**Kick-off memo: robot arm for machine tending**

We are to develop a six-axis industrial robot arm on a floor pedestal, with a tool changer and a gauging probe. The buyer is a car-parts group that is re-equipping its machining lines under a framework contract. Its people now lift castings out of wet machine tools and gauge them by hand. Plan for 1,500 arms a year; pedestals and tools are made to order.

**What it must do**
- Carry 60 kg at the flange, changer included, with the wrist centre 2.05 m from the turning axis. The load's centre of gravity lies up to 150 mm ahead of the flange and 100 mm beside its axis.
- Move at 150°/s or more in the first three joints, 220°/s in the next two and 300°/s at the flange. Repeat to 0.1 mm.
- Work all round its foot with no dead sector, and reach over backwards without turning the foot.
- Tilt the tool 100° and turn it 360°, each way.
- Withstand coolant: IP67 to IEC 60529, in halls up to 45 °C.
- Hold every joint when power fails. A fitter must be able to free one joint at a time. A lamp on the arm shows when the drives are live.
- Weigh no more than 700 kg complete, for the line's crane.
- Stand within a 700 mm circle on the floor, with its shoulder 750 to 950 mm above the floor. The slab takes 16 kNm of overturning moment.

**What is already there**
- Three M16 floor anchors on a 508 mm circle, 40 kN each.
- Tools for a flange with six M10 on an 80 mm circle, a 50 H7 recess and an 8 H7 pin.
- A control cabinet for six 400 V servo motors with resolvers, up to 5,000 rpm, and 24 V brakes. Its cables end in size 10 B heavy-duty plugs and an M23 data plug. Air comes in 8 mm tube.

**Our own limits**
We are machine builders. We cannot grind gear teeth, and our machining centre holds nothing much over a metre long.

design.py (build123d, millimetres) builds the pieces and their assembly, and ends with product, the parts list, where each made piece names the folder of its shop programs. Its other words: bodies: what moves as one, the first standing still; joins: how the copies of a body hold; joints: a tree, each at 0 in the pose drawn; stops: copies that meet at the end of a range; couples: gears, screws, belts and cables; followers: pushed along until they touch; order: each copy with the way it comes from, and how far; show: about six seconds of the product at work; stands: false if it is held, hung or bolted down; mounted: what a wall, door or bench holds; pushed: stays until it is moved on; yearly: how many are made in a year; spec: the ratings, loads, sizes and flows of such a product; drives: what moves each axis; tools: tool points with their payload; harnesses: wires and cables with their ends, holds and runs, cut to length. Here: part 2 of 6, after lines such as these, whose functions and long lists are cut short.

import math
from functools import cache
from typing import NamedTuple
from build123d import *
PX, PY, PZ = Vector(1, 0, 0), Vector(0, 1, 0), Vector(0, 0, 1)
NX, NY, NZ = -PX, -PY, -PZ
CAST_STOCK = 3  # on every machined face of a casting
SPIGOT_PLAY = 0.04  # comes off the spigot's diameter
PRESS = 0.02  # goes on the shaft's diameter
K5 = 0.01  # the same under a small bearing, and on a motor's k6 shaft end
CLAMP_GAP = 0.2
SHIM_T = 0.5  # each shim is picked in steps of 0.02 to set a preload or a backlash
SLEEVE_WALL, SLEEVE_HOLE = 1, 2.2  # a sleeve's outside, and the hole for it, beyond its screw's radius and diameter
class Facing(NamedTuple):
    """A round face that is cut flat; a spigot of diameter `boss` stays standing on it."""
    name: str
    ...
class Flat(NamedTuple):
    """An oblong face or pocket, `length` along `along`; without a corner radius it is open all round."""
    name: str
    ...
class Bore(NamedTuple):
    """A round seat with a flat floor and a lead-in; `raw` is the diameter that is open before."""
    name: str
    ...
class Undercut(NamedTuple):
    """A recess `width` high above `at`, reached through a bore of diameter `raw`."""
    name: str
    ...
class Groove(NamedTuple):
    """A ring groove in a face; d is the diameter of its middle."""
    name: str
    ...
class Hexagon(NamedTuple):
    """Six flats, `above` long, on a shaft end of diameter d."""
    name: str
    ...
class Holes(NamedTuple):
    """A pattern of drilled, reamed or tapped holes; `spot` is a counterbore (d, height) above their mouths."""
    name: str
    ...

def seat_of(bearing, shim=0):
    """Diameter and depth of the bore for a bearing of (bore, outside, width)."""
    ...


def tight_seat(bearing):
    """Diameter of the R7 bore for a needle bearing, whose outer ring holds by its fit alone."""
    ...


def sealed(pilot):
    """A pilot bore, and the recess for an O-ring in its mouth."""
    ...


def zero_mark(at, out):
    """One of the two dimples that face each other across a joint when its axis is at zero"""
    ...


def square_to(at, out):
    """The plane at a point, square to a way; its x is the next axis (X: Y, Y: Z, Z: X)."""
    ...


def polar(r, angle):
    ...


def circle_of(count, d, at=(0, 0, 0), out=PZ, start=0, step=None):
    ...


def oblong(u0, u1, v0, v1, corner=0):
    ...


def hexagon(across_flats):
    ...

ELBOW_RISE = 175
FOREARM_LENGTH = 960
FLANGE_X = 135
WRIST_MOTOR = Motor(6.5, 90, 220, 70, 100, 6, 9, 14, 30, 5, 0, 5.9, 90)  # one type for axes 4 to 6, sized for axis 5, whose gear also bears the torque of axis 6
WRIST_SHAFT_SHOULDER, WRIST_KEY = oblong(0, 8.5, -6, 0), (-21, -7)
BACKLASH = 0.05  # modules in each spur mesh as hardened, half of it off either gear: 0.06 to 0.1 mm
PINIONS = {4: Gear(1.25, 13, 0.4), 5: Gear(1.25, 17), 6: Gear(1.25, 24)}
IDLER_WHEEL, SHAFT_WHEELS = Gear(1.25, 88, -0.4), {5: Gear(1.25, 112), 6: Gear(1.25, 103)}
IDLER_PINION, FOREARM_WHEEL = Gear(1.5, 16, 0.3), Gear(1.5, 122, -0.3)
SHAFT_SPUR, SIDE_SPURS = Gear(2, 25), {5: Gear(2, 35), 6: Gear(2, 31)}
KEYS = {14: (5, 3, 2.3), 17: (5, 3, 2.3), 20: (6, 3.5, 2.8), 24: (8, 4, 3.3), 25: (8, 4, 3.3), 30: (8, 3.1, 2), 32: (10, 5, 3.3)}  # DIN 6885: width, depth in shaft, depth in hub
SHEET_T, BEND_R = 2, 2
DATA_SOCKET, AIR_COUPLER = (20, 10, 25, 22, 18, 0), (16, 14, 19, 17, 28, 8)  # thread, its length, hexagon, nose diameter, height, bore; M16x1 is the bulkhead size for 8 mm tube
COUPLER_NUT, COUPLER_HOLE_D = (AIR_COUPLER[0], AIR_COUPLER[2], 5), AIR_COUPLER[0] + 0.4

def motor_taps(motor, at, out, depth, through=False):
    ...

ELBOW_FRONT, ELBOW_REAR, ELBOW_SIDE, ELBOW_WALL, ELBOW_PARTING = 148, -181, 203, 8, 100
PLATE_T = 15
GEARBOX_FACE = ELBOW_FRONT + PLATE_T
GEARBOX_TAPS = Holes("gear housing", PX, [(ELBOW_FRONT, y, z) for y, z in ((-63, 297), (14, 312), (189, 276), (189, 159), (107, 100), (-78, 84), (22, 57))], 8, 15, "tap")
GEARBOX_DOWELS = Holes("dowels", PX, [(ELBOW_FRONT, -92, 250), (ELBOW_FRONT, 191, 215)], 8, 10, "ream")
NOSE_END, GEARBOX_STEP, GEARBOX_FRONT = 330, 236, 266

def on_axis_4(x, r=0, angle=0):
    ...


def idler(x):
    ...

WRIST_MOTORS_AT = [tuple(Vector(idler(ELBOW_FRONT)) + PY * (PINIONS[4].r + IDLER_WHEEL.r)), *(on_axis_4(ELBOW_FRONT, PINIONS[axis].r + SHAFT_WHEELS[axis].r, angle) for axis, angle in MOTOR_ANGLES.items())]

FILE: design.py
IDLER_HUMP = [(-3, 240, 12), (1, 297, 44), (50, 324, 50), (146, 316, 26), (156, 240, 12)]  # it covers the idler wheel, and carries the lamp
SCREW_POCKET = [(-12, -9, 8), (40, -34, 3), (40, 34, 3), (-12, 9, 8)]
SCREW_POCKET_ANGLES, SCREW_SEAT = (125, 90, 25, -25, -57, -160, -75), 180
IDLER_ROOM = [(0, 150), (60, 150), (58.6, 221, 3), (0, 221)]
GEAR_ROOM = [(-20, 240, 12), (70, 130, 20), (152, 200, 20), (152, 280, 20), (100, 296, 20), (-20, 270, 12)]
FRONT_ROOM = [(60, 128, 8), (156, 186, 10), (174, 204, 10), (174, 246, 10), (150, 270, 10), (93, 270, 8), (93, 228, 8), (60, 210, 8)]
WHEEL_ROOM = [(0, 130), (100, 130), (99, 249, 2), (68, 249), (68, 360), (0, 360)]
MAIN_BEARING, MAIN_BEARINGS_X, SEAL_4 = (110, 150, 25, 20), (252, 293), (130, 160, 12)
IDLER_REAR_BEARING, IDLER_FRONT_BEARING, INNER_BEARING = (15, 32, 9), (15, 35, 11), (17, 35, 10)
IDLER_FRONT_X, IDLER_SEAT, IDLER_JOURNAL = 248, 20, IDLER_REAR_BEARING[0] + K5
NEEDLE_CUP, NEEDLE_CUP_AT = (12, 18, 12), (222, *WRIST_MOTORS_AT[0][1:])  # DIN 618 HK 1212; it carries the nose of the long pinion 4
NEEDLE_BOSS = [(0, 0), (15, 0, 2), (16, 40), (0, 40)]
GEARBOX_MARK = zero_mark((NOSE_END - 6, -93, ELBOW_RISE), NY)
LAMP_TAPS = Holes("lamp bracket", PX, [(GEARBOX_STEP, y, 296) for y in (70, 128)], 6, 10, "tap")
HOSE_BRACKET_TAPS = Holes("harness bracket", PX, [(GEARBOX_FRONT, -55, 73), (GEARBOX_FRONT, -30, 64)], 6, 10, "tap")
GEARBOX_PLUG = Holes("oil filler", NY, [(200, -106, 185)], 10, 8, "tap", True, (16, 3), 1)
GEARBOX_DRAIN = Holes("oil drain", NZ, [(192, -8, 48)], 10, 9, "tap", spot=(16, 4), fine=1)  # at the room's lowest place while the forearm is level
GEARBOX_DRAIN_WAY = GEARBOX_DRAIN._replace(d=8, depth=32, kind="drill", through=True, spot=())
GEARBOX_HOLES = GEARBOX_TAPS.clearance(9, SCREW_SEAT - GEARBOX_FACE, PLATE_T, (16, 4))
GEAR_HOUSING_CUTS = [
    Flat("joint face", NX, (GEARBOX_FACE, 48, 185), PY, 325, 295), GEARBOX_DOWELS.moved(PLATE_T, out=NX),
    Facing("wheel clearance", NX, on_axis_4(MAIN_BEARINGS_X[0]), 160, 130),
    Bore("rear bearing seat", NX, on_axis_4(MAIN_BEARINGS_X[0]), *seat_of(MAIN_BEARING), 134),
    Bore("pinion clearance", NX, idler(220), 40, IDLER_FRONT_X - 220, lead=0),
    Bore("idler bearing seat", NX, idler(IDLER_FRONT_X), *seat_of(IDLER_FRONT_BEARING)), Bore("inner ring relief", NX, idler(IDLER_FRONT_X + IDLER_FRONT_BEARING[2]), 27, 1, lead=0),
    Bore("needle cup seat", NX, NEEDLE_CUP_AT, tight_seat(NEEDLE_CUP), NEEDLE_CUP[2]), Holes("screw head relief", NX, [Vector(NEEDLE_CUP_AT) + PX * NEEDLE_CUP[2]], 12, 5),
    Facing("nose", PX, on_axis_4(NOSE_END), 192, 130), Bore("seal seat", PX, on_axis_4(NOSE_END), *SEAL_4[1:], 134, 1),
    Bore("front bearing seat", PX, on_axis_4(NOSE_END - SEAL_4[2]), *seat_of(MAIN_BEARING), 134),
    Flat("lamp bracket seat", PX, (GEARBOX_STEP, 108, 308), PY, 112, 42, 5.5, 28), Flat("harness bracket seat", PX, (GEARBOX_FRONT, -36, 59), Vector(0, *polar(1, -20)), 124, 34, 5.5, 14),
    GEARBOX_HOLES, LAMP_TAPS, HOSE_BRACKET_TAPS, GEARBOX_PLUG, GEARBOX_DRAIN, GEARBOX_DRAIN_WAY, GEARBOX_MARK]
WRIST_MOTOR_TAPS = Holes("motor screws", NX, [p for at in WRIST_MOTORS_AT for p in motor_taps(WRIST_MOTOR, at, NX, PLATE_T).places], WRIST_MOTOR.bolt, PLATE_T, "tap", True)
MOTOR_SHIFT = 0.2  # motors 5 and 6 slide this far each way to set their backlash, before their screws are tightened
MOTOR_PLATE_CUTS = [
    Bore("shaft bearing seat", PX, on_axis_4(GEARBOX_FACE), *seat_of(INNER_BEARING)), Bore("inner ring relief", PX, on_axis_4(GEARBOX_FACE - 10), 27, 1, lead=0),
    Bore("idler bearing seat", PX, idler(GEARBOX_FACE), *seat_of(IDLER_REAR_BEARING)), Bore("inner ring relief", PX, idler(GEARBOX_FACE - 9), 24, 1, lead=0),
    *(cut for at, shift in zip(WRIST_MOTORS_AT, (0, MOTOR_SHIFT, MOTOR_SHIFT)) for cut in sealed(Bore("motor pilot", NX, at, WRIST_MOTOR.pilot + 2 * shift, PLATE_T + 0.5))), WRIST_MOTOR_TAPS,
    GEARBOX_TAPS.clearance(9, PLATE_T), GEARBOX_DOWELS.moved(PLATE_T, depth=PLATE_T, through=True)]
WHEEL_FACE, WHEELS_X = 14, {6: 165, 5: 186, 4: 204}
# Each wrist pinion is keyed, H7 on its motor's k6 shaft. Its end screw draws it cold against the shaft's shoulder, so no force passes the motor's bearings
PINION_X, PINION_FACE, PINION_BORE, PINION_BORE_DEPTH, PINION_SCREW_HOLE = ELBOW_FRONT - WRIST_SHAFT_SHOULDER[0][1], 18, WRIST_MOTOR.shaft, 26, 5.5
PINION_HUB_R, PINION_HUB_LENGTH, PINION_NECKS_R, HOB_RUN_OUT, KEYWAY_DEPTH = 13.5, 18.5, {4: 7, 5: 9}, 11.5, 16
BLIND_KEYWAY = Flat("keyway", NZ, (5.5, 0, KEYWAY_DEPTH), PX, 12, WRIST_MOTOR.key, WRIST_MOTOR.key / 2, KEYWAY_DEPTH)
PINION_WASHER_T = 2
PINION_WASHER = oblong(2.75, 9, 0, PINION_WASHER_T)
FOREARM_WHEEL_X, SPINDLE_END = 224, 246
INNER_SHAFT, INNER_BAR_D, INNER_SHAFT_X = 17, 18, (153, 828)
OUTER_SHAFT, OUTER_WALL, OUTER_SHAFT_X = 30, 5, (184, 791)
INNER_BORE, OUTER_BORE, IDLER_BORE = INNER_SHAFT - PRESS, OUTER_SHAFT - 2 * PRESS, IDLER_SEAT - PRESS  # these shafts are sized for their bearings, so their gears are bored tight
SHAFT_LEAD = 0.2
OUTER_BEARING = (30, 55, 13)
# Lip seals round the outer shaft, and between the two shafts, keep the oil of the gearbox and of the wrist out of the forearm and apart
OUTER_SEAL, INNER_SEAL, SEAL_TRACK_D = (30, 50, 7), (18, 24, 4), 17.94
INNER_SEAL_SEATS = [Holes("seal seat", out, [(0, 0, x)], *INNER_SEAL[1:], "ream") for x, out in zip(OUTER_SHAFT_X, (NZ, PZ))]
FOREARM_WHEEL_GRIP, FOREARM_WHEEL_CIRCLE = 13, 82
FOREARM_WHEEL_HOLES = Holes("screws", NZ, circle_of(8, FOREARM_WHEEL_CIRCLE, (0, 0, SPINDLE_END)), 8, 0).clearance(9, FOREARM_WHEEL_GRIP, spot=(14.5, 9))


def disc_blank(bore, gear, face, hub=0, length=0, nose=0.5):
    """A gear blank with its teeth at the low end and an optional hub, whose nose is bevelled to touch a bearing's inner ring only."""
    boss = [(hub / 2, face, 1), (hub / 2, length, -nose)] if hub else []
    return [(bore / 2, 0, -0.5), (gear.tip, 0), (gear.tip, face), *boss, (bore / 2, length or face, -0.5)]


def pinion_teeth(axis):
    """A motor pinion's teeth lie in the plane of that axis's wheel."""
    low = WHEELS_X[axis] - (PINION_FACE - WHEEL_FACE) / 2 - PINION_X
    return low, low + PINION_FACE


def pinion_neck(axis):
    return Facing("hob run-out", PZ, (0, 0, pinion_teeth(axis)[0] - HOB_RUN_OUT), 2 * PINION_HUB_R, boss=2 * PINION_NECKS_R[axis], above=HOB_RUN_OUT)


def pinion_blank(axis):
    (low, high), bore, tip = pinion_teeth(axis), PINION_BORE / 2, PINIONS[axis].tip
    end = NEEDLE_CUP_AT[0] + NEEDLE_CUP[2] - 1 - PINION_X if axis == 4 else high
    if axis == 6:
        return [(bore, 0, -0.5), (PINION_HUB_R - 0.5, 0, -0.5), (PINION_HUB_R - 0.5, low), (tip, low), (tip, high), (bore, high, -0.5)]
    nose = [(NEEDLE_CUP[0] / 2, high), (NEEDLE_CUP[0] / 2, end, -0.8)] if axis == 4 else []
    return [(bore, 0, -0.5), (PINION_HUB_R, 0, -0.5), (PINION_HUB_R, PINION_HUB_LENGTH), (tip, PINION_HUB_LENGTH), (tip, high), *nose,
            (PINION_SCREW_HOLE / 2, end), (PINION_SCREW_HOLE / 2, PINION_BORE_DEPTH), (bore, PINION_BORE_DEPTH)]


WHEEL_6_BLANK = disc_blank(INNER_BORE, SHAFT_WHEELS[6], WHEEL_FACE, 24, WHEELS_X[6] + WHEEL_FACE - GEARBOX_FACE)
WHEEL_5_BLANK = disc_blank(OUTER_BORE, SHAFT_WHEELS[5], WHEEL_FACE, 44, SPINDLE_END - WHEELS_X[5], 3)
IDLER_HUB_LENGTH = 30
IDLER_WHEEL_BLANK = disc_blank(IDLER_BORE, IDLER_WHEEL, WHEEL_FACE, 34, IDLER_HUB_LENGTH)
FOREARM_WHEEL_BLANK = [(25, FOREARM_WHEEL_X, -0.5), (FOREARM_WHEEL.tip, FOREARM_WHEEL_X), (FOREARM_WHEEL.tip, SPINDLE_END), (61, SPINDLE_END, 1), (61, MAIN_BEARINGS_X[0] - SHIM_T, -0.5),
                       (MAIN_BEARING[0] / 2, MAIN_BEARINGS_X[0] - SHIM_T, -0.5), (MAIN_BEARING[0] / 2, SPINDLE_END), (25, SPINDLE_END, -0.5)]
IDLER_TEETH_X, IDLER_END = (WHEELS_X[4] + WHEEL_FACE, IDLER_FRONT_X - 1), IDLER_FRONT_X + IDLER_FRONT_BEARING[2]
IDLER_SEAT_X, IDLER_SHOULDER_R = IDLER_TEETH_X[0] - IDLER_HUB_LENGTH, 9.5
IDLER_SHAFT = [(0, GEARBOX_FACE - 9), (IDLER_JOURNAL / 2, GEARBOX_FACE - 9, -0.8), (IDLER_JOURNAL / 2, GEARBOX_FACE), (IDLER_SHOULDER_R, GEARBOX_FACE), (IDLER_SHOULDER_R, IDLER_SEAT_X - 2),
               ((IDLER_SEAT + K5) / 2, IDLER_SEAT_X), ((IDLER_SEAT + K5) / 2, IDLER_TEETH_X[0]), (IDLER_PINION.tip, IDLER_TEETH_X[0]), (IDLER_PINION.tip, IDLER_TEETH_X[1], -1), (IDLER_SHOULDER_R, IDLER_TEETH_X[1]),
               (IDLER_SHOULDER_R, IDLER_FRONT_X), (IDLER_JOURNAL / 2, IDLER_FRONT_X), (IDLER_JOURNAL / 2, IDLER_END, -0.8), (0, IDLER_END)]
LAMP_AT = (261, 182, 325)
LAMP_BODY = [(6, 0), (16.5, 0, -1), (16.5, 46), (0, 46), (0, 10), (6, 10)]
LAMP_BEZEL, LAMP_LENS = [(0, 46), (16.5, 46), (16.5, 50), (12, 55), (0, 55)], [(0, 55), (10, 55), (8, 63, 6), (0, 63)]
LAMP_BRACKET_PATH, LAMP_BRACKET_BEND = [(GEARBOX_STEP, 314), (GEARBOX_STEP, LAMP_AT[2]), (GEARBOX_STEP + 8, LAMP_AT[2])], (114, 160)
LAMP_BRACKET_FACE = [(58, 288, 4), (140, 288, 4), (160, 314), (114, 314), (58, 304, 4)]
LAMP_BRACKET_TOP = [(GEARBOX_STEP + 8, 114), (252, 114), (280, 166, 10), (280, 202, 16), (GEARBOX_STEP + 8, 202, 4)]
HARNESS_BRACKET_Z = (4, 52)
HARNESS_BRACKET_PATH = [(228, 36), (GEARBOX_FRONT, 36), (GEARBOX_FRONT, -72)]
HARNESS_BRACKET_EAR = [(-72, 52), (10, 52), (-24, 69), (-50, 79), (-72, 84, 4)]
COUPLER_HOLES = Holes("couplers", PY, [(244, 36 + SHEET_T, 38)], COUPLER_HOLE_D, SHEET_T, through=True)
AIR_PLUG = [(0, 12), (AIR_COUPLER[5] / 2, 12), (AIR_COUPLER[5] / 2, 28), (9, 28), (9, 42, 1.5), (0, 42)]
TIE_HOLES = Holes("tie holes", PX, [(GEARBOX_FRONT + SHEET_T, y, z) for y, z in ((-52, 48), (-55, 34), (-40, 12), (10, 12))], 6, SHEET_T, through=True)

# ---------------------------------------------------------------- forearm
TUBE_R, TUBE_WALL, WRIST_JOINT = 53, 8, -208
FOREARM_END = FOREARM_LENGTH + WRIST_JOINT
FOREARM_PROFILE = [(0, SPINDLE_END - CAST_STOCK), (58, SPINDLE_END - CAST_STOCK), (58, 312), (68, 315), (68, NOSE_END - 6), (91, NOSE_END - 2), (90, 348, 25), (TUBE_R + 1, 425, 90), (TUBE_R - 1, 620, 400), (TUBE_R + 3, 705), (0, 705)]
FOREARM_ROOM = [(0, 200), (22, 200), (22, 272, 4), (42, 280, 6), (44, 338, 4), (76, 344, 4), (TUBE_R - TUBE_WALL, 420, 80), (TUBE_R - TUBE_WALL, 722, 10), (22, 726, 3), (22, 800), (0, 800)]
FLARE_X = (676, 728)


def wrist_section(half_width, half_height):
    """The wrist's cross section; each side is flat where its pinion shaft lies."""
    side = [(half_width - 1, -52, 14), (half_width, 0, 200), (half_width - 1, 26, 12), (half_width - 39, half_height, 14), (29 - half_width, half_height, 14)]
    return side + [(-u, -v, r) for u, v, r in side]


FLARE_ROOT = [(*polar(52, angle), 40) for angle in (-36, 0, 24, 62, 108, 144, 180, 204, 242, 288)]
WRIST_ROWS = [(WRIST_JOINT - CAST_STOCK, 95, 76), (-140, 95, 77), (-80, 93, 80), (-12, 80, 83)]  # x, half width, half height
WRIST_TAPS = Holes("wrist screws", PX, [(FOREARM_END, y, z) for y, z in ((63, 50), (68, -50), (-59, -55), (-68, 55))], 10, 18, "tap")
WRIST_DOWELS = Holes("dowels", PX, [(FOREARM_END, 0, z) for z in (-60, 60)], 8, 11, "ream")
FOREARM_WHEEL_TAPS = Holes("forearm wheel", NX, circle_of(8, FOREARM_WHEEL_CIRCLE, (SPINDLE_END, 0, 0), PX), 8, 15, "tap")
OUTER_SEAL_SEATS = [Bore("seal seat", out, Vector(x, 0, 0) - out * OUTER_BEARING[2], OUTER_SEAL[1], OUTER_SEAL[2] + 1, 42) for x, out in ((SPINDLE_END, NX), (FOREARM_END, PX))]
WRIST_TIE_TAP = Holes("tie mount", PZ, [(FOREARM_END - 14, -42, WRIST_ROWS[0][2])], 6, 11, "tap")
FOREARM_MARK = zero_mark((NOSE_END + 7, -91, 0), NY)
FOREARM_CUTS = [
    Flat("wrist face", PX, (FOREARM_END, 0, 0), PY, 216, 160), Bore("front bearing seat", PX, (FOREARM_END, 0, 0), OUTER_BEARING[1] - PRESS, OUTER_BEARING[2], 42), WRIST_TAPS, WRIST_DOWELS,
    Facing("spindle end", NX, (SPINDLE_END, 0, 0), 124, 42),
    Facing("bearing journal", NX, (NOSE_END - SEAL_4[2], 0, 0), 152, boss=MAIN_BEARING[0] + PRESS, above=NOSE_END - SEAL_4[2] - SPINDLE_END, lead=1),
    Facing("seal journal", NX, (NOSE_END + 1, 0, 0), 190, boss=SEAL_4[0], above=SEAL_4[2] + 1, lead=1),
    Bore("rear bearing seat", NX, (SPINDLE_END, 0, 0), OUTER_BEARING[1] - PRESS, OUTER_BEARING[2], 42), *OUTER_SEAL_SEATS, FOREARM_WHEEL_TAPS, WRIST_TIE_TAP, FOREARM_MARK]

# ---------------------------------------------------------------- wrist, about its centre
CHEEK_R, SLOT_HALF, TILT_HALF, TILT_R, COVER_FACE, WRIST_HALF = 86, 36.5, 35.5, 86, -82, 103
NEAR_CHEEK = [(0, SLOT_HALF - 2), (CHEEK_R, SLOT_HALF - 2), (CHEEK_R, 68, 6), (62, 94, 8), (36, WRIST_HALF + 1), (0, WRIST_HALF + 1)]
FAR_CHEEK = [(0, COVER_FACE - CAST_STOCK), (CHEEK_R, COVER_FACE - CAST_STOCK), (CHEEK_R, 2 - SLOT_HALF), (0, 2 - SLOT_HALF)]
CHEEK_ROOM = [(0, -110), (71, -110), (71, COVER_FACE + 7), (76, COVER_FACE + 10), (76, 62, 6), (48, 73, 6), (0, 73)]
FORK_SLOT = [(120, -130), (120, 130), (-151, 130), (-80, 29), (-80, -29), (-151, -130)]
NOSE_R, NOSE_X, NOSE_FACE, TILT_FRONT = 50, 90, 105, 107
PINIONS_Y = {5: -SHAFT_SPUR.r - SIDE_SPURS[5].r, 6: SHAFT_SPUR.r + SIDE_SPURS[6].r}
PINIONS_MIDDLE, PINIONS_APART = (PINIONS_Y[5] + PINIONS_Y[6]) / 2, PINIONS_Y[6] - PINIONS_Y[5]
PINION_SHAFT, PINION_PASSAGES, GEAR_FLOOR, GEAR_POCKET_R = 20, {5: 35, 6: 29}, -142, SIDE_SPURS[6].tip + 1
# Wrist and forearm swell round the larger side gear of axis 5
SWELL_R = SIDE_SPURS[5].tip + 7
FORK_SWELL = [(0, WRIST_JOINT - CAST_STOCK), (SWELL_R, WRIST_JOINT - CAST_STOCK), (SWELL_R, -160, 60), (30, -90), (0, -90)]
FOREARM_SWELL = [(0, FLARE_X[1] - 26), (10, FLARE_X[1] - 26), (SWELL_R, FLARE_X[1] + 6, 10), (SWELL_R, FOREARM_END + CAST_STOCK), (0, FOREARM_END + CAST_STOCK)]
PINION_BEARING, PINION_SPAN = (20, 42, 15, 12), 21  # a fourth size is the width of a tapered roller bearing's cup
PINION_SPACERS_X, PINION_SEAT_DEPTH = GEAR_FLOOR + PINION_BEARING[3], PINION_SPAN + 2 * PINION_BEARING[3]
PINION_CONES_X = (PINION_SPACERS_X - PINION_BEARING[2], PINION_SPACERS_X + PINION_SPAN + PINION_BEARING[2])  # their back faces
SPUR_FACE, SPURS_X, SPUR_HUB_END = 18, {5: -187, 6: -166}, -191
RING_BACK, RING_WEB, RING_BORE, RING_SCREW_CIRCLE = TILT_HALF + SHIM_T, 7, 76, 90
COVER_PILOT, COVER_PLAY, FACE_SEAL, FACE_SEAL_LIP = 148, 0.15, (154, 163, 5), 1
TRUNNION_BEARING, CROSS_BEARING, CROSS_NEEDLE, CROSS_END_BEARING = (35, 55, 28), (40, 62, 15, 12), (25, 38, 20), PINION_BEARING
HUB_SHOULDER, CROSS_GEAR_Y = 73, (-40, -24)
HUB_END, CROSS_END = HUB_SHOULDER + CROSS_BEARING[2], CROSS_GEAR_Y[0] - SHIM_T - CROSS_END_BEARING[2]
CIRCLIP_GROOVE = Undercut("circlip groove", PY, (0, HUB_END + SHIM_T - 0.15, 0), 65, 2.15, CROSS_BEARING[1])  # DIN 472 for a 62 bore
CIRCLIP_T, CIRCLIP_BORE, CIRCLIP_GAP, CIRCLIP_EYES_R = 2, 54, 14, 28.7
WRIST_CAP_D, WRIST_CAP_T = 66, 6
WRIST_CAP = [(0, 0), (27, 0), (28, 0.8), (29, 0), (WRIST_CAP_D / 2, 0, 1.5), (WRIST_CAP_D / 2, WRIST_CAP_T), (WRIST_CAP_D / 2 - 2, WRIST_CAP_T), (WRIST_CAP_D / 2 - 2, 2), (0, 2)]

FACE_SEAL_PROFILE = [(FACE_SEAL[0] / 2, 1.5), (FACE_SEAL[1] / 2 - 2, -FACE_SEAL_LIP), (FACE_SEAL[1] / 2 - 1, -FACE_SEAL_LIP), (FACE_SEAL[1] / 2, 1), (FACE_SEAL[1] / 2, FACE_SEAL[2]), (FACE_SEAL[0] / 2, FACE_SEAL[2])]
WRIST_SCREW_SEAT, HOSE_PAD, CUP_LEDGE_D = -188, 97, 39
HOSE_PLATE, HOSE_PLATE_T, HOSE_POST_AT = oblong(-134, -94, -67, 36, 2), 10, (-112, -15)
HOSE_POST = [(4.5, 0), (12, 0, -1), (12, 109, -1), (4.5, 109)]
POST_MOUNT, POST_MOUNT_SLOT, POST_MOUNT_T = oblong(-9, 9, -19, 9, 4), oblong(-4, 4, -16, -13), 2
HOSE_POST_GROOVES = [Facing("tie groove", PZ, (0, 0, z - 2.5), 26, boss=21.6, above=5) for z in (28, 56, 84)]
HOSE_PLATE_TAPS = Holes("hose plate", PY, [(-116, HOSE_PAD, z) for z in (11, -42)], 8, 12, "tap")
HOSE_POST_TAP = Holes("hose post", PY, [(HOSE_POST_AT[0], HOSE_PAD + HOSE_PLATE_T, HOSE_POST_AT[1])], 8, HOSE_PLATE_T, "tap", True)
HOSE_PLATE_CUTS = [HOSE_POST_TAP, HOSE_PLATE_TAPS.clearance(9, HOSE_PLATE_T)]
WRIST_COVER_TAPS = Holes("wrist cover", NY, circle_of(8, 161, (0, COVER_FACE, 0), PY, 22.5), 4, 10, "tap")
COVER_DOWELS = Holes("cover dowels", NY, circle_of(2, 161, (0, COVER_FACE, 0), PY), 5, 8, "ream")  # they hold the trunnion bearing in line with the cross bearing
RETAINER_TAPS = Holes("bearing retainer", NX, [at for y in PINIONS_Y.values() for at in circle_of(3, 54, (GEAR_FLOOR, y, 0), PX, 180 * (y < 0))], 4, 9, "tap")
WRIST_PLUG = Holes("oil filler", NY, [(-157, -94, 24)], 10, 18, "tap", True, (16, 8), 1)
WRIST_GAUGE_TAP = Holes("gauge hole", PY, [(-112, 79, 40)], 10, 8, "tap", spot=(18, 16), fine=1)
WRIST_RIB, FORK_MARK = oblong(-100, -52, -18, 30, 5), zero_mark((0, -SLOT_HALF - 8, -CHEEK_R), NZ)
FORK_CUTS = [
    Flat("joint face", NX, (WRIST_JOINT, 0, 0), PY, 216, 160),
    Flat("gear pocket", NX, (GEAR_FLOOR, PINIONS_MIDDLE, 0), PY, PINIONS_APART + 2 * GEAR_POCKET_R, 2 * GEAR_POCKET_R, GEAR_POCKET_R - 0.5, GEAR_FLOOR - WRIST_JOINT),
    Bore("side gear 5 room", NX, (WRIST_JOINT, PINIONS_Y[5], 0), 2 * SIDE_SPURS[5].tip + 2, SPURS_X[6] - WRIST_JOINT, 2 * GEAR_POCKET_R),
    *(cut for axis, y in PINIONS_Y.items() for cut in (Bore("pinion bearing seat", NX, (GEAR_FLOOR, y, 0), seat_of(PINION_BEARING)[0], PINION_SEAT_DEPTH), Bore("cage relief", NX, (GEAR_FLOOR + PINION_SEAT_DEPTH, y, 0), CUP_LEDGE_D, 4, lead=0),
                                                       Bore("pinion passage", NX, (GEAR_FLOOR + PINION_SEAT_DEPTH + 4, y, 0), PINION_PASSAGES[axis], 42, lead=0))),
    Bore("shaft bearing seat", NX, (GEAR_FLOOR, 0, 0), INNER_BEARING[1] + PRESS, INNER_BEARING[2] + 1, lead=1), RETAINER_TAPS,  # this bearing floats, as the long shaft grows with heat
    WRIST_DOWELS.moved(-FOREARM_LENGTH, out=NX), WRIST_TAPS.moved(-FOREARM_LENGTH, out=NX, d=11, depth=WRIST_SCREW_SEAT - WRIST_JOINT, kind="drill", through=True),
    *(Flat("screw pocket", PY if y > 0 else NY, (WRIST_SCREW_SEAT + 24, y - math.copysign(9, y), z + math.copysign(14, z)), PX, 48, 54, 5.5, 42) for _, y, z in WRIST_TAPS.places),
    Facing("cover face", NY, (0, COVER_FACE, 0), 174, 136, above=14), *sealed(Bore("cover pilot", NY, (0, COVER_FACE, 0), COVER_PILOT, 9, 140, 0.3)),
    Undercut("far cheek face", NY, (0, 6 - SLOT_HALF, 0), 2 * CHEEK_R + 2, 6, COVER_PILOT), Undercut("far seal seat", NY, (0, 2 - SLOT_HALF, 0), FACE_SEAL[1], 6, COVER_PILOT),
    Undercut("near cheek face", NY, (0, SLOT_HALF, 0), 2 * CHEEK_R + 2, 6, COVER_PILOT), Undercut("near seal seat", NY, (0, SLOT_HALF + 4, 0), FACE_SEAL[1], 6, COVER_PILOT),
    Bore("cross shaft bearing seat", NY, (0, HUB_SHOULDER, 0), seat_of(CROSS_BEARING)[0], WRIST_HALF - WRIST_CAP_T - HUB_SHOULDER, lead=0, above=1),
    Bore("cap seat", PY, (0, WRIST_HALF, 0), WRIST_CAP_D, WRIST_CAP_T + 1, lead=0, above=2), CIRCLIP_GROOVE,
    Flat("lever notch", PY, (-8, 94, -55), PZ, 28, 18, 3.5, 9),
    Flat("hose plate pad", PY, (-116, HOSE_PAD, -15), PZ, 110, 50, 11), HOSE_PLATE_TAPS, WRIST_COVER_TAPS, COVER_DOWELS, WRIST_PLUG, WRIST_GAUGE_TAP, FORK_MARK]
TRUNNION_Y, TRUNNION_CAP_FACE, TRUNNION_CAP_TOP, TRUNNION_CAP_GRIP, END_PLATE_T = 67, 100, 111, 6, 6
TRUNNION_END, COVER_HUB_R, COVER_HUB_FACE = TRUNNION_Y + TRUNNION_BEARING[2], 42, 3 - TRUNNION_Y
WRIST_COVER = [(20, -TRUNNION_CAP_FACE - 2), (64, -TRUNNION_CAP_FACE - 2, 8), (CHEEK_R - 1.5, COVER_FACE - 7, 3), (CHEEK_R - 1, COVER_FACE + 2), (76, COVER_FACE + 2), (75.5, COVER_FACE + 4), (68, COVER_FACE + 4),
               (66, -91, 4), (COVER_HUB_R + 2, -91, 4), (COVER_HUB_R, COVER_HUB_FACE + 2), (22, COVER_HUB_FACE + 2)]
TRUNNION_CAP_TAPS = Holes("trunnion cap", NY, circle_of(6, 72, (0, -TRUNNION_CAP_FACE, 0), NY), 5, 14, "tap")
WRIST_COVER_CUTS = [
    Facing("hub", PY, (0, COVER_HUB_FACE, 0), 2 * COVER_HUB_R + 6), Facing("joint face", PY, (0, COVER_FACE, 0), 192, boss=COVER_PILOT - COVER_PLAY, lead=0.5),
    Facing("cap face", NY, (0, -TRUNNION_CAP_FACE, 0), 140, 38), *sealed(Bore("trunnion bearing seat", NY, (0, -TRUNNION_CAP_FACE, 0), seat_of(TRUNNION_BEARING)[0], TRUNNION_CAP_FACE - TRUNNION_Y, 40, 0.3)),
    Bore("shoulder", NY, (0, -TRUNNION_Y, 0), 49, 3.5, 42, 0), TRUNNION_CAP_TAPS, WRIST_COVER_TAPS.clearance(4.5, 5, spot=(12, 9)), COVER_DOWELS._replace(out=PY, depth=12, through=True)]
TRUNNION_CAP = [(24, TRUNNION_END + SHIM_T), (TRUNNION_BEARING[1] / 2 - 0.05, TRUNNION_END + SHIM_T, -0.5), (TRUNNION_BEARING[1] / 2 - 0.05, TRUNNION_CAP_FACE), (44, TRUNNION_CAP_FACE, -0.5), (44, TRUNNION_CAP_TOP, -1.5),
                (0, TRUNNION_CAP_TOP), (0, TRUNNION_CAP_TOP - 3), (24, TRUNNION_CAP_TOP - 3)]
TRUNNION_CAP_HOLES = TRUNNION_CAP_TAPS._replace(out=PZ, places=[(z, -x, -y) for x, y, z in TRUNNION_CAP_TAPS.places]).clearance(5.5, TRUNNION_CAP_GRIP, spot=(10, 5.5))
TRUNNION_END_TAP, TRUNNION_END_PLATE = Holes("end screw", PZ, [(0, 0, TRUNNION_END - 0.5)], 10, 18, "tap"), [(5.25, 0), (19.5, 0, -0.3), (19.5, END_PLATE_T, -0.3), (5.25, END_PLATE_T)]
# The barrel's rims are bevelled to lead it in between the lips of the two face seals, and its faces are ground for them
TILT_BARREL = [(0, -TILT_HALF - 2.5), (TILT_R - 8, -TILT_HALF - 2.5), (TILT_R - 1, 1.5 - TILT_HALF), (TILT_R, 0), (TILT_R - 1, TILT_HALF - 1.5), (TILT_R - 8, TILT_HALF + 2.5), (0, TILT_HALF + 2.5)]
TILT_NECK = [(40, -46, 3), (96, -45, 3), (96, 45, 3), (40, 46, 3)]
TILT_NOSE = [(0, NOSE_X - 2), (36, NOSE_X - 2), (NOSE_R, NOSE_X + 1, 2), (NOSE_R, NOSE_FACE + CAST_STOCK), (0, NOSE_FACE + CAST_STOCK)]
FLANGE_BEARING, TAIL_BEARING, TAIL_BEARING_X, SEAL_6 = (50, 80, 13), (40, 62, 22), 55, (58, 72, 7)
# The tail bearing is pressed against a shoulder first, and a circlip holds it. The flange's bevel gear then slides in behind it through a slot in the gear side
TAIL_SHOULDER, TAIL_LEDGE_D, FLANGE_GEAR_X, FLANGE_GEAR_FLOOR, FLANGE_GEAR_ROOM_D = TAIL_BEARING_X + TAIL_BEARING[2], 58, (27, 50), 21.5, 73
CARRIER_SCREWS = {"count": 12, "d": 86, "start": -25.5, "step": 21}  # they leave out the slot
CARRIER_TAPS = Holes("tilt gear", NY, circle_of(at=(0, -TILT_HALF, 0), out=NY, **CARRIER_SCREWS), 5, 9, "tap")
NOSE_TAPS = Holes("bearing cap", PX, circle_of(8, 90, (NOSE_FACE, 0, 0), PX, 22.5), 4, 9, "tap")
TILT_MARKS = [zero_mark((0, 8 - TILT_HALF, 0.5 - TILT_R), NZ), zero_mark((NOSE_FACE - 4, 0, -NOSE_R), NZ)]
TILT_CUTS = [
    Facing("gear side", NY, (0, -TILT_HALF, 0), 2 * TILT_R, 60), Bore("carrier pilot", NY, (0, -TILT_HALF, 0), RING_BORE, 22, 66),
    Bore("needle bearing seat", NY, (0, 14, 0), tight_seat(CROSS_NEEDLE), 25, lead=0, above=1), CARRIER_TAPS,
    Flat("gear slot", NY, (FLANGE_GEAR_FLOOR + 10.5, 0, 0), PZ, FLANGE_GEAR_ROOM_D + 1, 21, 7.5, TILT_HALF), Flat("hub slot", NY, (FLANGE_GEAR_X[1] - 7, -12, 0), PZ, 48, 17, 5.5, TILT_HALF - 12),
    Facing("plain side", PY, (0, TILT_HALF, 0), 2 * TILT_R, 30), Flat("oil window", PY, (33, 27, 0), PZ, 44, 16, 5.5, TILT_HALF - 27),
    Facing("nose", PX, (NOSE_FACE, 0, 0), 108, 48), Bore("flange bearing seat", PX, (NOSE_FACE, 0, 0), FLANGE_BEARING[1] - K5, FLANGE_BEARING[2] + NOSE_FACE - TILT_FRONT, 50),
    Bore("tail bearing seat", PX, (TILT_FRONT - FLANGE_BEARING[2], 0, 0), tight_seat(TAIL_BEARING), TILT_FRONT - FLANGE_BEARING[2] - TAIL_BEARING_X, 50),
    Bore("ledge", PX, (TAIL_BEARING_X, 0, 0), TAIL_LEDGE_D, TAIL_BEARING_X - FLANGE_GEAR_FLOOR, lead=0), CIRCLIP_GROOVE._replace(out=PX, at=(TAIL_SHOULDER, 0, 0)),
    *(Undercut("gear room", PX, (x, 0, 0), FLANGE_GEAR_ROOM_D, 6, TAIL_LEDGE_D) for x in (34, 30, 26)), NOSE_TAPS, *TILT_MARKS]
RING_SEAT = RING_BACK + RING_WEB
CARRIER_SEAT, RING_HUB_BORE, RING_HUB_JOURNAL = CROSS_END_BEARING[1] - K5, CROSS_NEEDLE[0], CROSS_BEARING[0] + K5
RING_FLANGE_T = 10
CARRIER = [(36, 33.5), ((RING_BORE - SPIGOT_PLAY) / 2, 33.5, -0.5), ((RING_BORE - SPIGOT_PLAY) / 2, RING_SEAT), (47.5, RING_SEAT, -0.3), (47.5, RING_SEAT + RING_FLANGE_T, -0.3), (30, RING_SEAT + RING_FLANGE_T, 2),
           (30, TRUNNION_Y - 4, -2), (20.5, TRUNNION_Y - 4), (20.5, TRUNNION_Y), (17.5 + K5 / 2, TRUNNION_Y), (17.5 + K5 / 2, TRUNNION_END - 0.5, -0.8), (0, TRUNNION_END - 0.5),
           (0, 1.5 - CROSS_END), (17.5, 1.5 - CROSS_END), (17.5, -CROSS_END), (CARRIER_SEAT / 2, -CROSS_END), (CARRIER_SEAT / 2, 1 - CROSS_GEAR_Y[0], -0.5), (34, 1 - CROSS_GEAR_Y[0])]
# The cross shaft is pressed into the ring gear's hub, between its two open ends: a round seat centres it, a hexagon drives it without play, and an end screw holds it
HUB_HEXAGON = Hexagon("hub seat", PZ, (0, 0, 60), RING_HUB_BORE + K5, 21 + PRESS, HUB_END - 60.5)
HUB_FLATS, HUB_STEP = HUB_HEXAGON.across_flats - PRESS, HUB_HEXAGON.at[2] + 2
RING_HUB = [(RING_HUB_BORE / 2, TILT_HALF, -0.5), (14.5, TILT_HALF), (15.5, RING_BACK + 0.5), ((RING_BORE - SPIGOT_PLAY) / 2, RING_BACK + 0.5, -0.5), ((RING_BORE - SPIGOT_PLAY) / 2, RING_SEAT), (51, RING_SEAT, -0.5),
            (51, RING_SEAT + RING_FLANGE_T, -0.5), (23, RING_SEAT + RING_FLANGE_T, 2), (23, HUB_SHOULDER), (RING_HUB_JOURNAL / 2, HUB_SHOULDER), (RING_HUB_JOURNAL / 2, HUB_END, -0.8),
            (HUB_FLATS / 2 - 0.2, HUB_END), (HUB_FLATS / 2 - 0.2, HUB_STEP + 1), (RING_HUB_BORE / 2, HUB_STEP)]
RING_HOLES = Holes("ring gear screws", PZ, circle_of(8, RING_SCREW_CIRCLE, (0, 0, RING_SEAT), start=22.5), 6, RING_WEB, "tap", True)
RING_5_HOLES = Holes("ring gear screws", PZ, circle_of(at=(0, 0, RING_SEAT), **CARRIER_SCREWS), 5.5, RING_WEB, through=True)
CARRIER_HOLES, RING_HUB_HOLES = RING_5_HOLES.clearance(5.5, RING_FLANGE_T), RING_HOLES.clearance(6.6, RING_FLANGE_T)
CROSS_SHAFT = [(0, CROSS_END), (10 + K5 / 2, CROSS_END, -0.8), (10 + K5 / 2, CROSS_GEAR_Y[0]), (12.5, CROSS_GEAR_Y[0], -1.8), (12.5, CROSS_GEAR_Y[1]), (15, CROSS_GEAR_Y[1]), (15, 15.5, -0.5), (12.5 + K5 / 2, 15.5),
               (12.5 + K5 / 2, HUB_END - 0.5, -2.3), (0, HUB_END - 0.5)]
CROSS_END_TAP, CROSS_WASHER = Holes("end screw", PZ, [(0, 0, HUB_END - 0.5)], 10, 19, "tap"), oblong(5.25, 15, 0, 2.5)
TAIL_JOURNAL, FLANGE_SHAFT_END = TAIL_BEARING[0] + K5, TILT_FRONT + 3 - CLAMP_GAP
FLANGE_SHAFT = [(0, 27.5), (11, 27.5, -1.8), (11, 50.5), (TAIL_JOURNAL / 2, 50.5, -0.8), (TAIL_JOURNAL / 2, TAIL_SHOULDER), (23.5, TAIL_SHOULDER), (23.5, 82, 2), (29, 88), (29, TILT_FRONT - 13), (25 + K5 / 2, TILT_FRONT - 13),
                (25 + K5 / 2, FLANGE_SHAFT_END, -0.8), (0, FLANGE_SHAFT_END)]
# The last bevel pair carries the whole torque of axis 6 on hubs too short for keys, so both gears sit on hexagons
CROSS_HEXAGON, FLANGE_HEXAGON = Hexagon("bevel gear seat", NZ, (0, 0, CROSS_GEAR_Y[1]), 25, 22 + PRESS, CROSS_GEAR_Y[1] - CROSS_GEAR_Y[0]), Hexagon("bevel gear seat", NZ, (0, 0, 50.5), 22, 19 + PRESS, 23)
FLANGE_DRAW_HOLE = Holes("draw screw", PZ, [(0, 0, 96)], 9, 68.5, through=True, spot=(14, 14.5))  # its screw draws the gear onto the hexagon
FLANGE_WASHER_T = 4  # the nut's washer spans the gear's bore
FLANGE_SHAFT_TAPS, FLANGE_GRIP = Holes("flange screws", PZ, circle_of(6, 34, (0, 0, FLANGE_SHAFT_END)), 8, 13, "tap"), 9.5 + CLAMP_GAP
CAP_PILOT_R = (FLANGE_BEARING[1] + SPIGOT_PLAY) / 2
BEARING_CAP = [(34, TILT_FRONT), (CAP_PILOT_R, TILT_FRONT), (CAP_PILOT_R, NOSE_FACE + CLAMP_GAP, -0.3), (NOSE_R, NOSE_FACE + CLAMP_GAP, -0.5), (NOSE_R, TILT_FRONT + 9, -1),
               (SEAL_6[1] / 2, TILT_FRONT + 9, -0.5), (SEAL_6[1] / 2, TILT_FRONT + 2), (34, TILT_FRONT + 2)]
BEARING_CAP_GRIP = 5
# A spacer stud in the cap's far side holds the hose pack between axes 5 and 6, so that each has a loop to itself
HOSE_GUIDE_TAP, HOSE_GUIDE_L = Holes("hose guide", NY, [(TILT_FRONT + 4.5, 0.5 - NOSE_R, 0)], 5, 9, "tap", spot=(10, 0.5)), 80
CAP_GUIDE_TAP = HOSE_GUIDE_TAP._replace(out=NX, places=[(y, z, x) for x, y, z in HOSE_GUIDE_TAP.places])
GUIDE_END_TAP = Holes("tie mount", PZ, [(0, 0, HOSE_GUIDE_L)], 5, 12, "tap")
BEARING_CAP_HOLES = NOSE_TAPS._replace(out=PZ, places=[(y, z, x) for x, y, z in NOSE_TAPS.places]).clearance(4.5, BEARING_CAP_GRIP, spot=(7.5, 6))
FLANGE_BACK, FLANGE_RECESS = 118, 50
TOOL_FLANGE = [(0, TILT_FRONT + 3), (25, TILT_FRONT + 3), (25, TILT_FRONT, -0.5), (SEAL_6[0] / 2, TILT_FRONT, -0.8), (SEAL_6[0] / 2, FLANGE_BACK), (50, FLANGE_BACK, -0.8), (50, FLANGE_X, -0.8),
               (FLANGE_RECESS / 2, FLANGE_X, -0.5), (FLANGE_RECESS / 2, FLANGE_X - 7), (0, FLANGE_X - 7)]
FLANGE_TAPS = Holes("tool screws", PZ, circle_of(6, 80, (0, 0, FLANGE_X)), 10, FLANGE_X - FLANGE_BACK, "tap", True)
FLANGE_DOWEL = Holes("dowel", PZ, circle_of(1, 80, (0, 0, FLANGE_X), start=90), 8, 9, "ream")
FLANGE_MARK = zero_mark((0, -50, FLANGE_BACK + 4), NY)
TOOL_FLANGE_CUTS = [FLANGE_TAPS, FLANGE_DOWEL, FLANGE_MARK, FLANGE_SHAFT_TAPS.clearance(9, FLANGE_GRIP, spot=(14, 8.5))]
SIDE_GEAR_HUB, PINION_END = 32, SPUR_HUB_END + 0.5
PINION_END_TAP = Holes("end screw", NZ, [(0, 0, PINION_END)], 8, 16, "tap")
# The pinion bearings stand back to back on two spacers; the inner one is faced to set their preload, the outer one so that the retainer clamps the cups
PINION_SPACER = [(10.1, 0), (13, 0, -0.3), (13, PINION_SPAN, -0.3), (10.1, PINION_SPAN)]
OUTER_SPACER = [(18, 0), (20.9, 0, -0.3), (20.9, PINION_SPAN + PRESS, -0.3), (18, PINION_SPAN + PRESS)]
RETAINER_T, RETAINER_BORES = 3, ((PINIONS_Y[5], CUP_LEDGE_D), (0, INNER_BEARING[1] + 2), (PINIONS_Y[6], CUP_LEDGE_D))


def side_gear_blank(axis):
    """The gear on a pinion shaft, from the end washer to the bearing's inner ring."""
    low, end, hub, tip = SPURS_X[axis] - SPUR_HUB_END, PINION_CONES_X[0] - SPUR_HUB_END, SIDE_GEAR_HUB / 2, SIDE_SPURS[axis].tip
    return [(PINION_SHAFT / 2, 0, -0.5), (hub, 0, -0.5), (hub, low, 1), (tip, low), (tip, low + SPUR_FACE), (hub, low + SPUR_FACE, 1), (hub, end - 1.5), (13.4, end), (PINION_SHAFT / 2, end, -0.5)]


def keyway(shaft, z0, z1):
    """A keyseat on the +x side of a shaft that lies along z."""
    width, depth, _ = KEYS[shaft]
    return Flat("keyseat", PX, (shaft / 2 - depth, 0, (z0 + z1) / 2), PZ, z1 - z0, width, width / 2, depth + 1)


SHAFT_GEAR_BLANKS = {5: disc_blank(OUTER_BORE, SHAFT_SPUR, SPUR_FACE, 42, SPURS_X[5] + SPUR_FACE - WRIST_JOINT, 2), 6: disc_blank(INNER_BORE, SHAFT_SPUR, SPUR_FACE, 24, GEAR_FLOOR - SPURS_X[6])}
INNER_KEYWAYS = [keyway(INNER_SHAFT, x + 1, x + 13) for x in (WHEELS_X[6], FOREARM_LENGTH + SPURS_X[6] + 2)]
OUTER_KEYWAYS = [keyway(OUTER_SHAFT, x, x + 25) for x in (WHEELS_X[5] + 10, FOREARM_END + 4)]
IDLER_KEYWAY = keyway(IDLER_SEAT, IDLER_SEAT_X + 2, IDLER_SEAT_X + 27)
PINION_KEYWAY = keyway(PINION_SHAFT, -176, -151)


def ground_ends(d, ends, shoulders=()):
    """The profiles of a long shaft's two ends: a lead-in and, as far as a shoulder, a seat."""
    r, (rear, front), taper = d / 2, ends, SHAFT_LEAD if shoulders else 1.5
    return [(r - SHAFT_LEAD, rear), (r, rear + taper), *((r, x) for x in shoulders[:1])], [*((r, x) for x in shoulders[1:]), (r, front - taper), (r - SHAFT_LEAD, front)]


INNER_ENDS = ground_ends(INNER_SHAFT + K5, INNER_SHAFT_X, (WHEELS_X[6] + WHEEL_FACE, FOREARM_LENGTH + SPURS_X[6]))
OUTER_ENDS = ground_ends(OUTER_SHAFT, OUTER_SHAFT_X)
SEAL_TRACKS = [(INNER_ENDS[0][-1][1], OUTER_SHAFT_X[0] + 8), (OUTER_SHAFT_X[1] - 8, INNER_ENDS[1][0][1])]

# ---------------------------------------------------------------- tool, along the flange's axis (z)
ADAPTER_END, MASTER_END, TOOL_HALF_END, SPACER_END, TOOL_PLATE_END = 150, 188, 226, 238, 254
CHANGER = [(*polar(77, 60 * k), 14) for k in range(6)]
CHANGER_FLAT = 77 * math.cos(math.radians(30))
CHANGER_PORTS = [(9, -17, 8), (9, 17, 8), (1, -17, 5), (1, 17, 5), (2, 0, 5), (3, -25, 3), (3, 25, 3), (-7, -24, 4), (-7, 24, 4)]
MODULE_H, FITTING_H, AIR_ELBOW_H, FITTING_REACH = 36, 20, 29, 20
OUTLET_H, OUTLET_REACH = 25, 21
STRAIGHT_FITTING = (10, 6, 15, 14, FITTING_H, 5)
TOOL_PLUG = [(13, MODULE_H + 5), (16, MODULE_H + 5, -1), (16, MODULE_H + 24, -1), (13, MODULE_H + 24), (13, MODULE_H + 36, -2), (7, MODULE_H + 36), (7, MODULE_H + 48), (0, MODULE_H + 48), (0, MODULE_H + 15), (13, MODULE_H + 15)]
ADAPTER = [(0, FLANGE_X - 5), ((FLANGE_RECESS - SPIGOT_PLAY) / 2, FLANGE_X - 5, -0.8), ((FLANGE_RECESS - SPIGOT_PLAY) / 2, FLANGE_X), (56, FLANGE_X), (64, FLANGE_X + 5.5), (64, ADAPTER_END, -1),
           ((FLANGE_RECESS - SPIGOT_PLAY) / 2, ADAPTER_END), ((FLANGE_RECESS - SPIGOT_PLAY) / 2, ADAPTER_END + 3, -0.8), (0, ADAPTER_END + 3)]  # its rear edge is bevelled to clear the wrist at the end of axis 5
ADAPTER_GRIP = 5
MASTER_TAPS = Holes("changer screws", NZ, circle_of(6, 114, (0, 0, ADAPTER_END)), 6, 14, "tap")
ADAPTER_CUTS = [FLANGE_TAPS.clearance(11, 4.5, spot=(17.5, 10.5)), FLANGE_DOWEL._replace(out=NZ, depth=ADAPTER_END - FLANGE_X, through=True), MASTER_TAPS.clearance(6.6, ADAPTER_GRIP, spot=(11, 10))]
TOOL_TAPS = Holes("tool plate screws", PZ, circle_of(6, 96, (0, 0, TOOL_HALF_END)), 6, 14, "tap")
HOOK = [(-50, -66), (-128, -66, 6), (-150, -6, 6), (-150, 2, 4), (-50, 2)]
TOOL_PLATE_R, TOOL_PLATE_TAB = 63, oblong(-44, 44, -70, -30, 3)
HOLDER_TAPS = Holes("probe holder", PZ, [(x, -61, SPACER_END) for x in (-26, 26)], 5, SPACER_END - TOOL_HALF_END, "tap", True)
SPACER_CUTS = [TOOL_TAPS.clearance(6.6, SPACER_END - TOOL_HALF_END), HOLDER_TAPS, Holes("stand pin hole", PZ, [(-128, -34, SPACER_END)], 12, SPACER_END - TOOL_HALF_END, through=True)]
TOOL_PLATE_CUTS = [
    *(Flat("pocket", PZ, (*polar(47, 30 + 60 * k), TOOL_PLATE_END - 8), Vector(*polar(1, 120 + 60 * k)), 21, 12, 3, 8) for k in range(6)),
    TOOL_TAPS.clearance(TOOL_TAPS.d + SLEEVE_HOLE, TOOL_PLATE_END - SPACER_END, SPACER_END - TOOL_HALF_END), HOLDER_TAPS.clearance(5.5, TOOL_PLATE_END - SPACER_END)]
PROBE_Z, PROBE_D, HOLDER_Y = 282, 16, (-68, -53)
HOLDER = [(-36, TOOL_PLATE_END), (36, TOOL_PLATE_END), (36, TOOL_PLATE_END + 8, 2), (16, TOOL_PLATE_END + 8, 4.5), (16, PROBE_Z + 16, -7), (-16, PROBE_Z + 16, -7), (-16, TOOL_PLATE_END + 8, 4.5), (-36, TOOL_PLATE_END + 8, 2)]
HOLDER_CUTS = [Holes("probe seat", PY, [(0, HOLDER_Y[1], PROBE_Z)], PROBE_D, HOLDER_Y[1] - HOLDER_Y[0], "ream", True), HOLDER_TAPS.clearance(5.5, 8, TOOL_PLATE_END - SPACER_END)]
PROBE = [(0, -124), (2, -124), (6, -114), (6, -102), (PROBE_D / 2, -102), (PROBE_D / 2, -88), *((r, z + dz) for z in (-88, -83, -78, -73) for r, dz in ((13, 0), (13, 2), (10, 3.5))), (13, HOLDER_Y[0]),
         (PROBE_D / 2, HOLDER_Y[0]), (PROBE_D / 2, -40), (0, -40)]
PROBE_PLUG = [(0, -40), (7, -40), (7, -28), (6, -28), (6, -16, 1), (0, -16)]
PROBE_COLLAR = [(PROBE_D / 2, HOLDER_Y[1], -0.5), (16, HOLDER_Y[1], -0.5), (16, -40, -1), (PROBE_D / 2, -40, -0.5)]
PROBE_FOOT = [(PROBE_D / 2, -102, -0.5), (22, -102, 1.5), (22, -88, 1.5), (PROBE_D / 2, -88, -0.5)]
COLLAR_TAP, FOOT_TAP = Holes("set screw", PX, [(16, 0, -47)], 4, 8.5, "tap", True), Holes("set screw", PX, [(22, 0, -95)], 4, 14.5, "tap", True)


# ================================================================ sketches and features

def PLAN(z):
    return Plane.XY.offset(z)


def SIDE(y):
    return Plane.XZ.offset(-y)


def END(x):
    return Plane.YZ.offset(x)


def left_of(a, b):
    way = (b - a).normalized()
    return Vector(-way.Y, way.X)


def outline(corners, inset=0):
    """A face through the corners, rounded or chamfered where they say so, with all sides moved in by inset."""
    points = [Vector(c[0], c[1]) for c in corners]
    sense = math.copysign(1, sum(a.cross(b).Z for a, b in zip(points, points[1:] + points[:1])))
    normals = [left_of(a, b) * sense for a, b in zip(points, points[1:] + points[:1])]
    points = [p + (normals[k - 1] + normals[k]) * (inset / (1 + normals[k - 1].dot(normals[k]))) for k, p in enumerate(points)]
    turns = []
    for k, p in enumerate(points):
        size = corners[k][2] if len(corners[k]) > 2 else 0
        back, on = (points[k - 1] - p).normalized(), (points[(k + 1) % len(points)] - p).normalized()
        if size > 0:
            r, half = max(size - inset * math.copysign(1, on.cross(back).Z * sense), min(size, 1)), math.radians(back.get_angle(on)) / 2
            turns.append([p + back * (r / math.tan(half)), p + (back + on).normalized() * (r / math.sin(half) - r), p + on * (r / math.tan(half))])
        else:
            turns.append([p - back * size, p - on * size] if size else [p])
    edges = []
    for turn_, following in zip(turns, turns[1:] + turns[:1]):
        if len(turn_) > 1:
            edges.append(Edge.make_three_point_arc(*turn_) if len(turn_) == 3 else Edge.make_line(*turn_))
        if (following[0] - turn_[-1]).length > 1e-6:
            edges.append(Edge.make_line(turn_[-1], following[0]))
    return Face(Wire(edges))


def revolved(profile, at=(0, 0, 0), out=PZ):
    return square_to(at, out).location * Solid.revolve(Plane.XZ * outline(profile), 360, Axis.Z)


def turn(profile, at=(0, 0, 0), out=PZ, mode=Mode.ADD):
    """Revolves a profile of (radius, height) corners about the way out."""
    add(revolved(profile, at, out), mode=mode)


def prism(view, corners, start, end, inset=0, mode=Mode.ADD):
    """Extrudes an outline between two levels of a view."""
    way = view(end).origin - view(start).origin
    extrude(view(start) * outline(corners, inset), way.length, way.normalized(), mode=mode)


def lofted(view, sections, edge=0, ruled=True):
    """A solid through (level, corners, inset) sections; edge rounds the rim of the last."""
    solid = Solid.make_loft([(view(level) * outline(*shape)).outer_wire() for level, *shape in sections], ruled)
    last = view(sections[-1][0])
    return solid.fillet(edge, [e for e in solid.edges() if abs(last.to_local_coords(e @ 0.5).Z) < 1e-4]) if edge else solid


def drafted(view, corners, root, tip, draft=2, edge=0, inset=0):
    """A boss that narrows from its root to its tip."""
    return lofted(view, [(root, corners, inset), (tip, corners, inset + abs(tip - root) * math.tan(math.radians(draft)))], edge)


def parted(view, corners, low, high, draft=2, edge=0):
    """A boss that narrows both ways from a parting at level 0."""
    return drafted(view, corners, 0, low, draft, edge).fuse(drafted(view, corners, 0, high, draft, edge))


def bent(path, thickness, radius):
    """The section of a sheet that lies to the left of a path and is bent at each of its corners."""
    points = [Vector(*p) for p in path]
    normals = [left_of(a, b) for a, b in zip(points, points[1:])]
    near, far = [], []
    for p, before, after in zip(points, normals[:1] + normals, normals + normals[-1:]):
        q, sense = p + (before + after) * (thickness / (1 + before.dot(after))), before.cross(after).Z
        radii = (0, 0) if abs(sense) < 1e-9 else (radius + thickness, radius) if sense > 0 else (radius, radius + thickness)
        near.append((p.X, p.Y, radii[0]))
        far.append((q.X, q.Y, radii[1]))
    return near + far[::-1]


def drill_depth(holes):
    """Depth of the drill's full diameter: past the thread or the reamed length."""
    past_reamer = 1.5 if holes.d <= 10 else 0.5
    return holes.depth + (0.5 if holes.through else 2.5 * holes.pitch if holes.kind == "tap" else past_reamer if holes.kind == "ream" else 0)


def drill_size(holes):
    """The stock drill under a tap or reamer."""
    if holes.kind == "tap":
        return {6.75: 6.8, 10.25: 10.2}.get(holes.d - holes.pitch, holes.d - holes.pitch)
    return holes.d - 0.25 if holes.kind == "ream" else holes.d

def removed_by(cut):
    """The solids that one machined feature takes away."""
    if isinstance(cut, Flat):
        plane = Plane(cut.at, x_dir=cut.along, z_dir=cut.out)
        return [Solid.extrude(plane * outline(oblong(-cut.length / 2, cut.length / 2, -cut.width / 2, cut.width / 2, cut.corner)), cut.out * cut.above)]
    r = cut.d / 2
    if isinstance(cut, Facing):
        lead = [(cut.boss / 2 - cut.lead, cut.above), (cut.boss / 2, cut.above - cut.lead)] if cut.lead else [(cut.boss / 2, cut.above)]
        return [revolved([(cut.boss / 2, 0), (r, 0), (r, cut.above), *lead], cut.at, cut.out)]
    if isinstance(cut, Bore):
        mouth = [(r, -cut.lead), (r + cut.lead, 0)] if cut.lead else [(r, cut.above)]
        return [revolved([(0, -cut.depth), (r, -cut.depth), *mouth, (0, mouth[-1][1])], cut.at, cut.out)]
    if isinstance(cut, Groove):
        return [revolved(oblong(r - cut.width / 2, r + cut.width / 2, -cut.depth, 0), cut.at, cut.out)]
    if isinstance(cut, Hexagon):
        flats = Solid.extrude(square_to(cut.at, cut.out) * outline(hexagon(cut.across_flats)), cut.out * cut.above)
        return (revolved(oblong(0, r + 1, 0, cut.above), cut.at, cut.out) - flats).solids()
    if isinstance(cut, Undercut):
        return [revolved(oblong(0, r, 0, cut.width), cut.at, cut.out)]
    core, deep = drill_size(cut) / 2, drill_depth(cut)
    end = [(0, -deep), (r, -deep)] if cut.through else [(0, -deep - 0.6 * core), (core, -deep), *([(core, -cut.depth), (r, -cut.depth)] if core < r else [])]
    mouth = [(r, 0), (cut.spot[0] / 2, 0), (cut.spot[0] / 2, cut.spot[1]), (0, cut.spot[1])] if cut.spot else [(r, 0.5), (0, 0.5)]
    return [revolved(end + mouth, place, cut.out) for place in cut.places]


def machine(*cuts):
    """Cuts faces and seats, and then the hole patterns."""
    for drilled in (False, True):
        if solids := [solid for cut in cuts if isinstance(cut, Holes) == drilled for solid in removed_by(cut)]:
            add(solids, mode=Mode.SUBTRACT)


def tooth_flank(gear, teeth, backlash):
    """Points (radius, half angle) up an involute flank; `teeth` is a bevel gear's virtual number."""
    pressure, pitch_r = math.radians(gear.pressure), gear.module * teeth / 2
    tip = pitch_r + gear.module * (1 + gear.shift)
    involute = lambda angle: math.tan(angle) - angle
    half = (gear.module * (math.pi / 2 + 2 * gear.shift * math.tan(pressure)) - backlash / 2) / (2 * pitch_r) + involute(pressure)
    root, base = tip - 2.25 * gear.module, pitch_r * math.cos(pressure)
    first, last = (math.sqrt(max(r, base) ** 2 - base ** 2) for r in (root, tip))
    radii = [root] * (root < base) + [math.hypot(base, first + (last - first) * k / 4) for k in range(5)]
    return [(r, math.degrees(half - involute(math.acos(min(1, base / r))))) for r in radii]


def flank_arcs(points, teeth):
    """Arcs up a flank, after a line where it starts inside the base circle; one arc is enough on a large wheel."""
    curve = points[-5:]
    foot = [Edge.make_line(*points[:2])] if len(points) > 5 else []
    return foot + [Edge.make_three_point_arc(*three) for three in ([curve[::2]] if teeth > 70 else [curve[:3], curve[2:]])]


def cut_teeth(gear, z0, z1):
    """Cuts a spur gear's gaps into its blank; a tooth stands on +x."""
    flank, pitch = tooth_flank(gear, gear.teeth, BACKLASH * gear.module), 360 / gear.teeth
    rising, falling = [Vector(*polar(r, a), z0) for r, a in flank], [Vector(*polar(r, pitch - a), z0) for r, a in flank]
    beyond = Vector(*polar(gear.tip + gear.module, pitch / 2), z0)
    gap = Face(Wire([*flank_arcs(rising, gear.teeth), Edge.make_line(rising[-1], beyond), Edge.make_line(beyond, falling[-1]), *flank_arcs(falling, gear.teeth)[::-1], Edge.make_line(falling[0], rising[0])]))
    with PolarLocations(0, gear.teeth):
        add(Solid.extrude(gap, PZ * (z1 - z0)), mode=Mode.SUBTRACT)
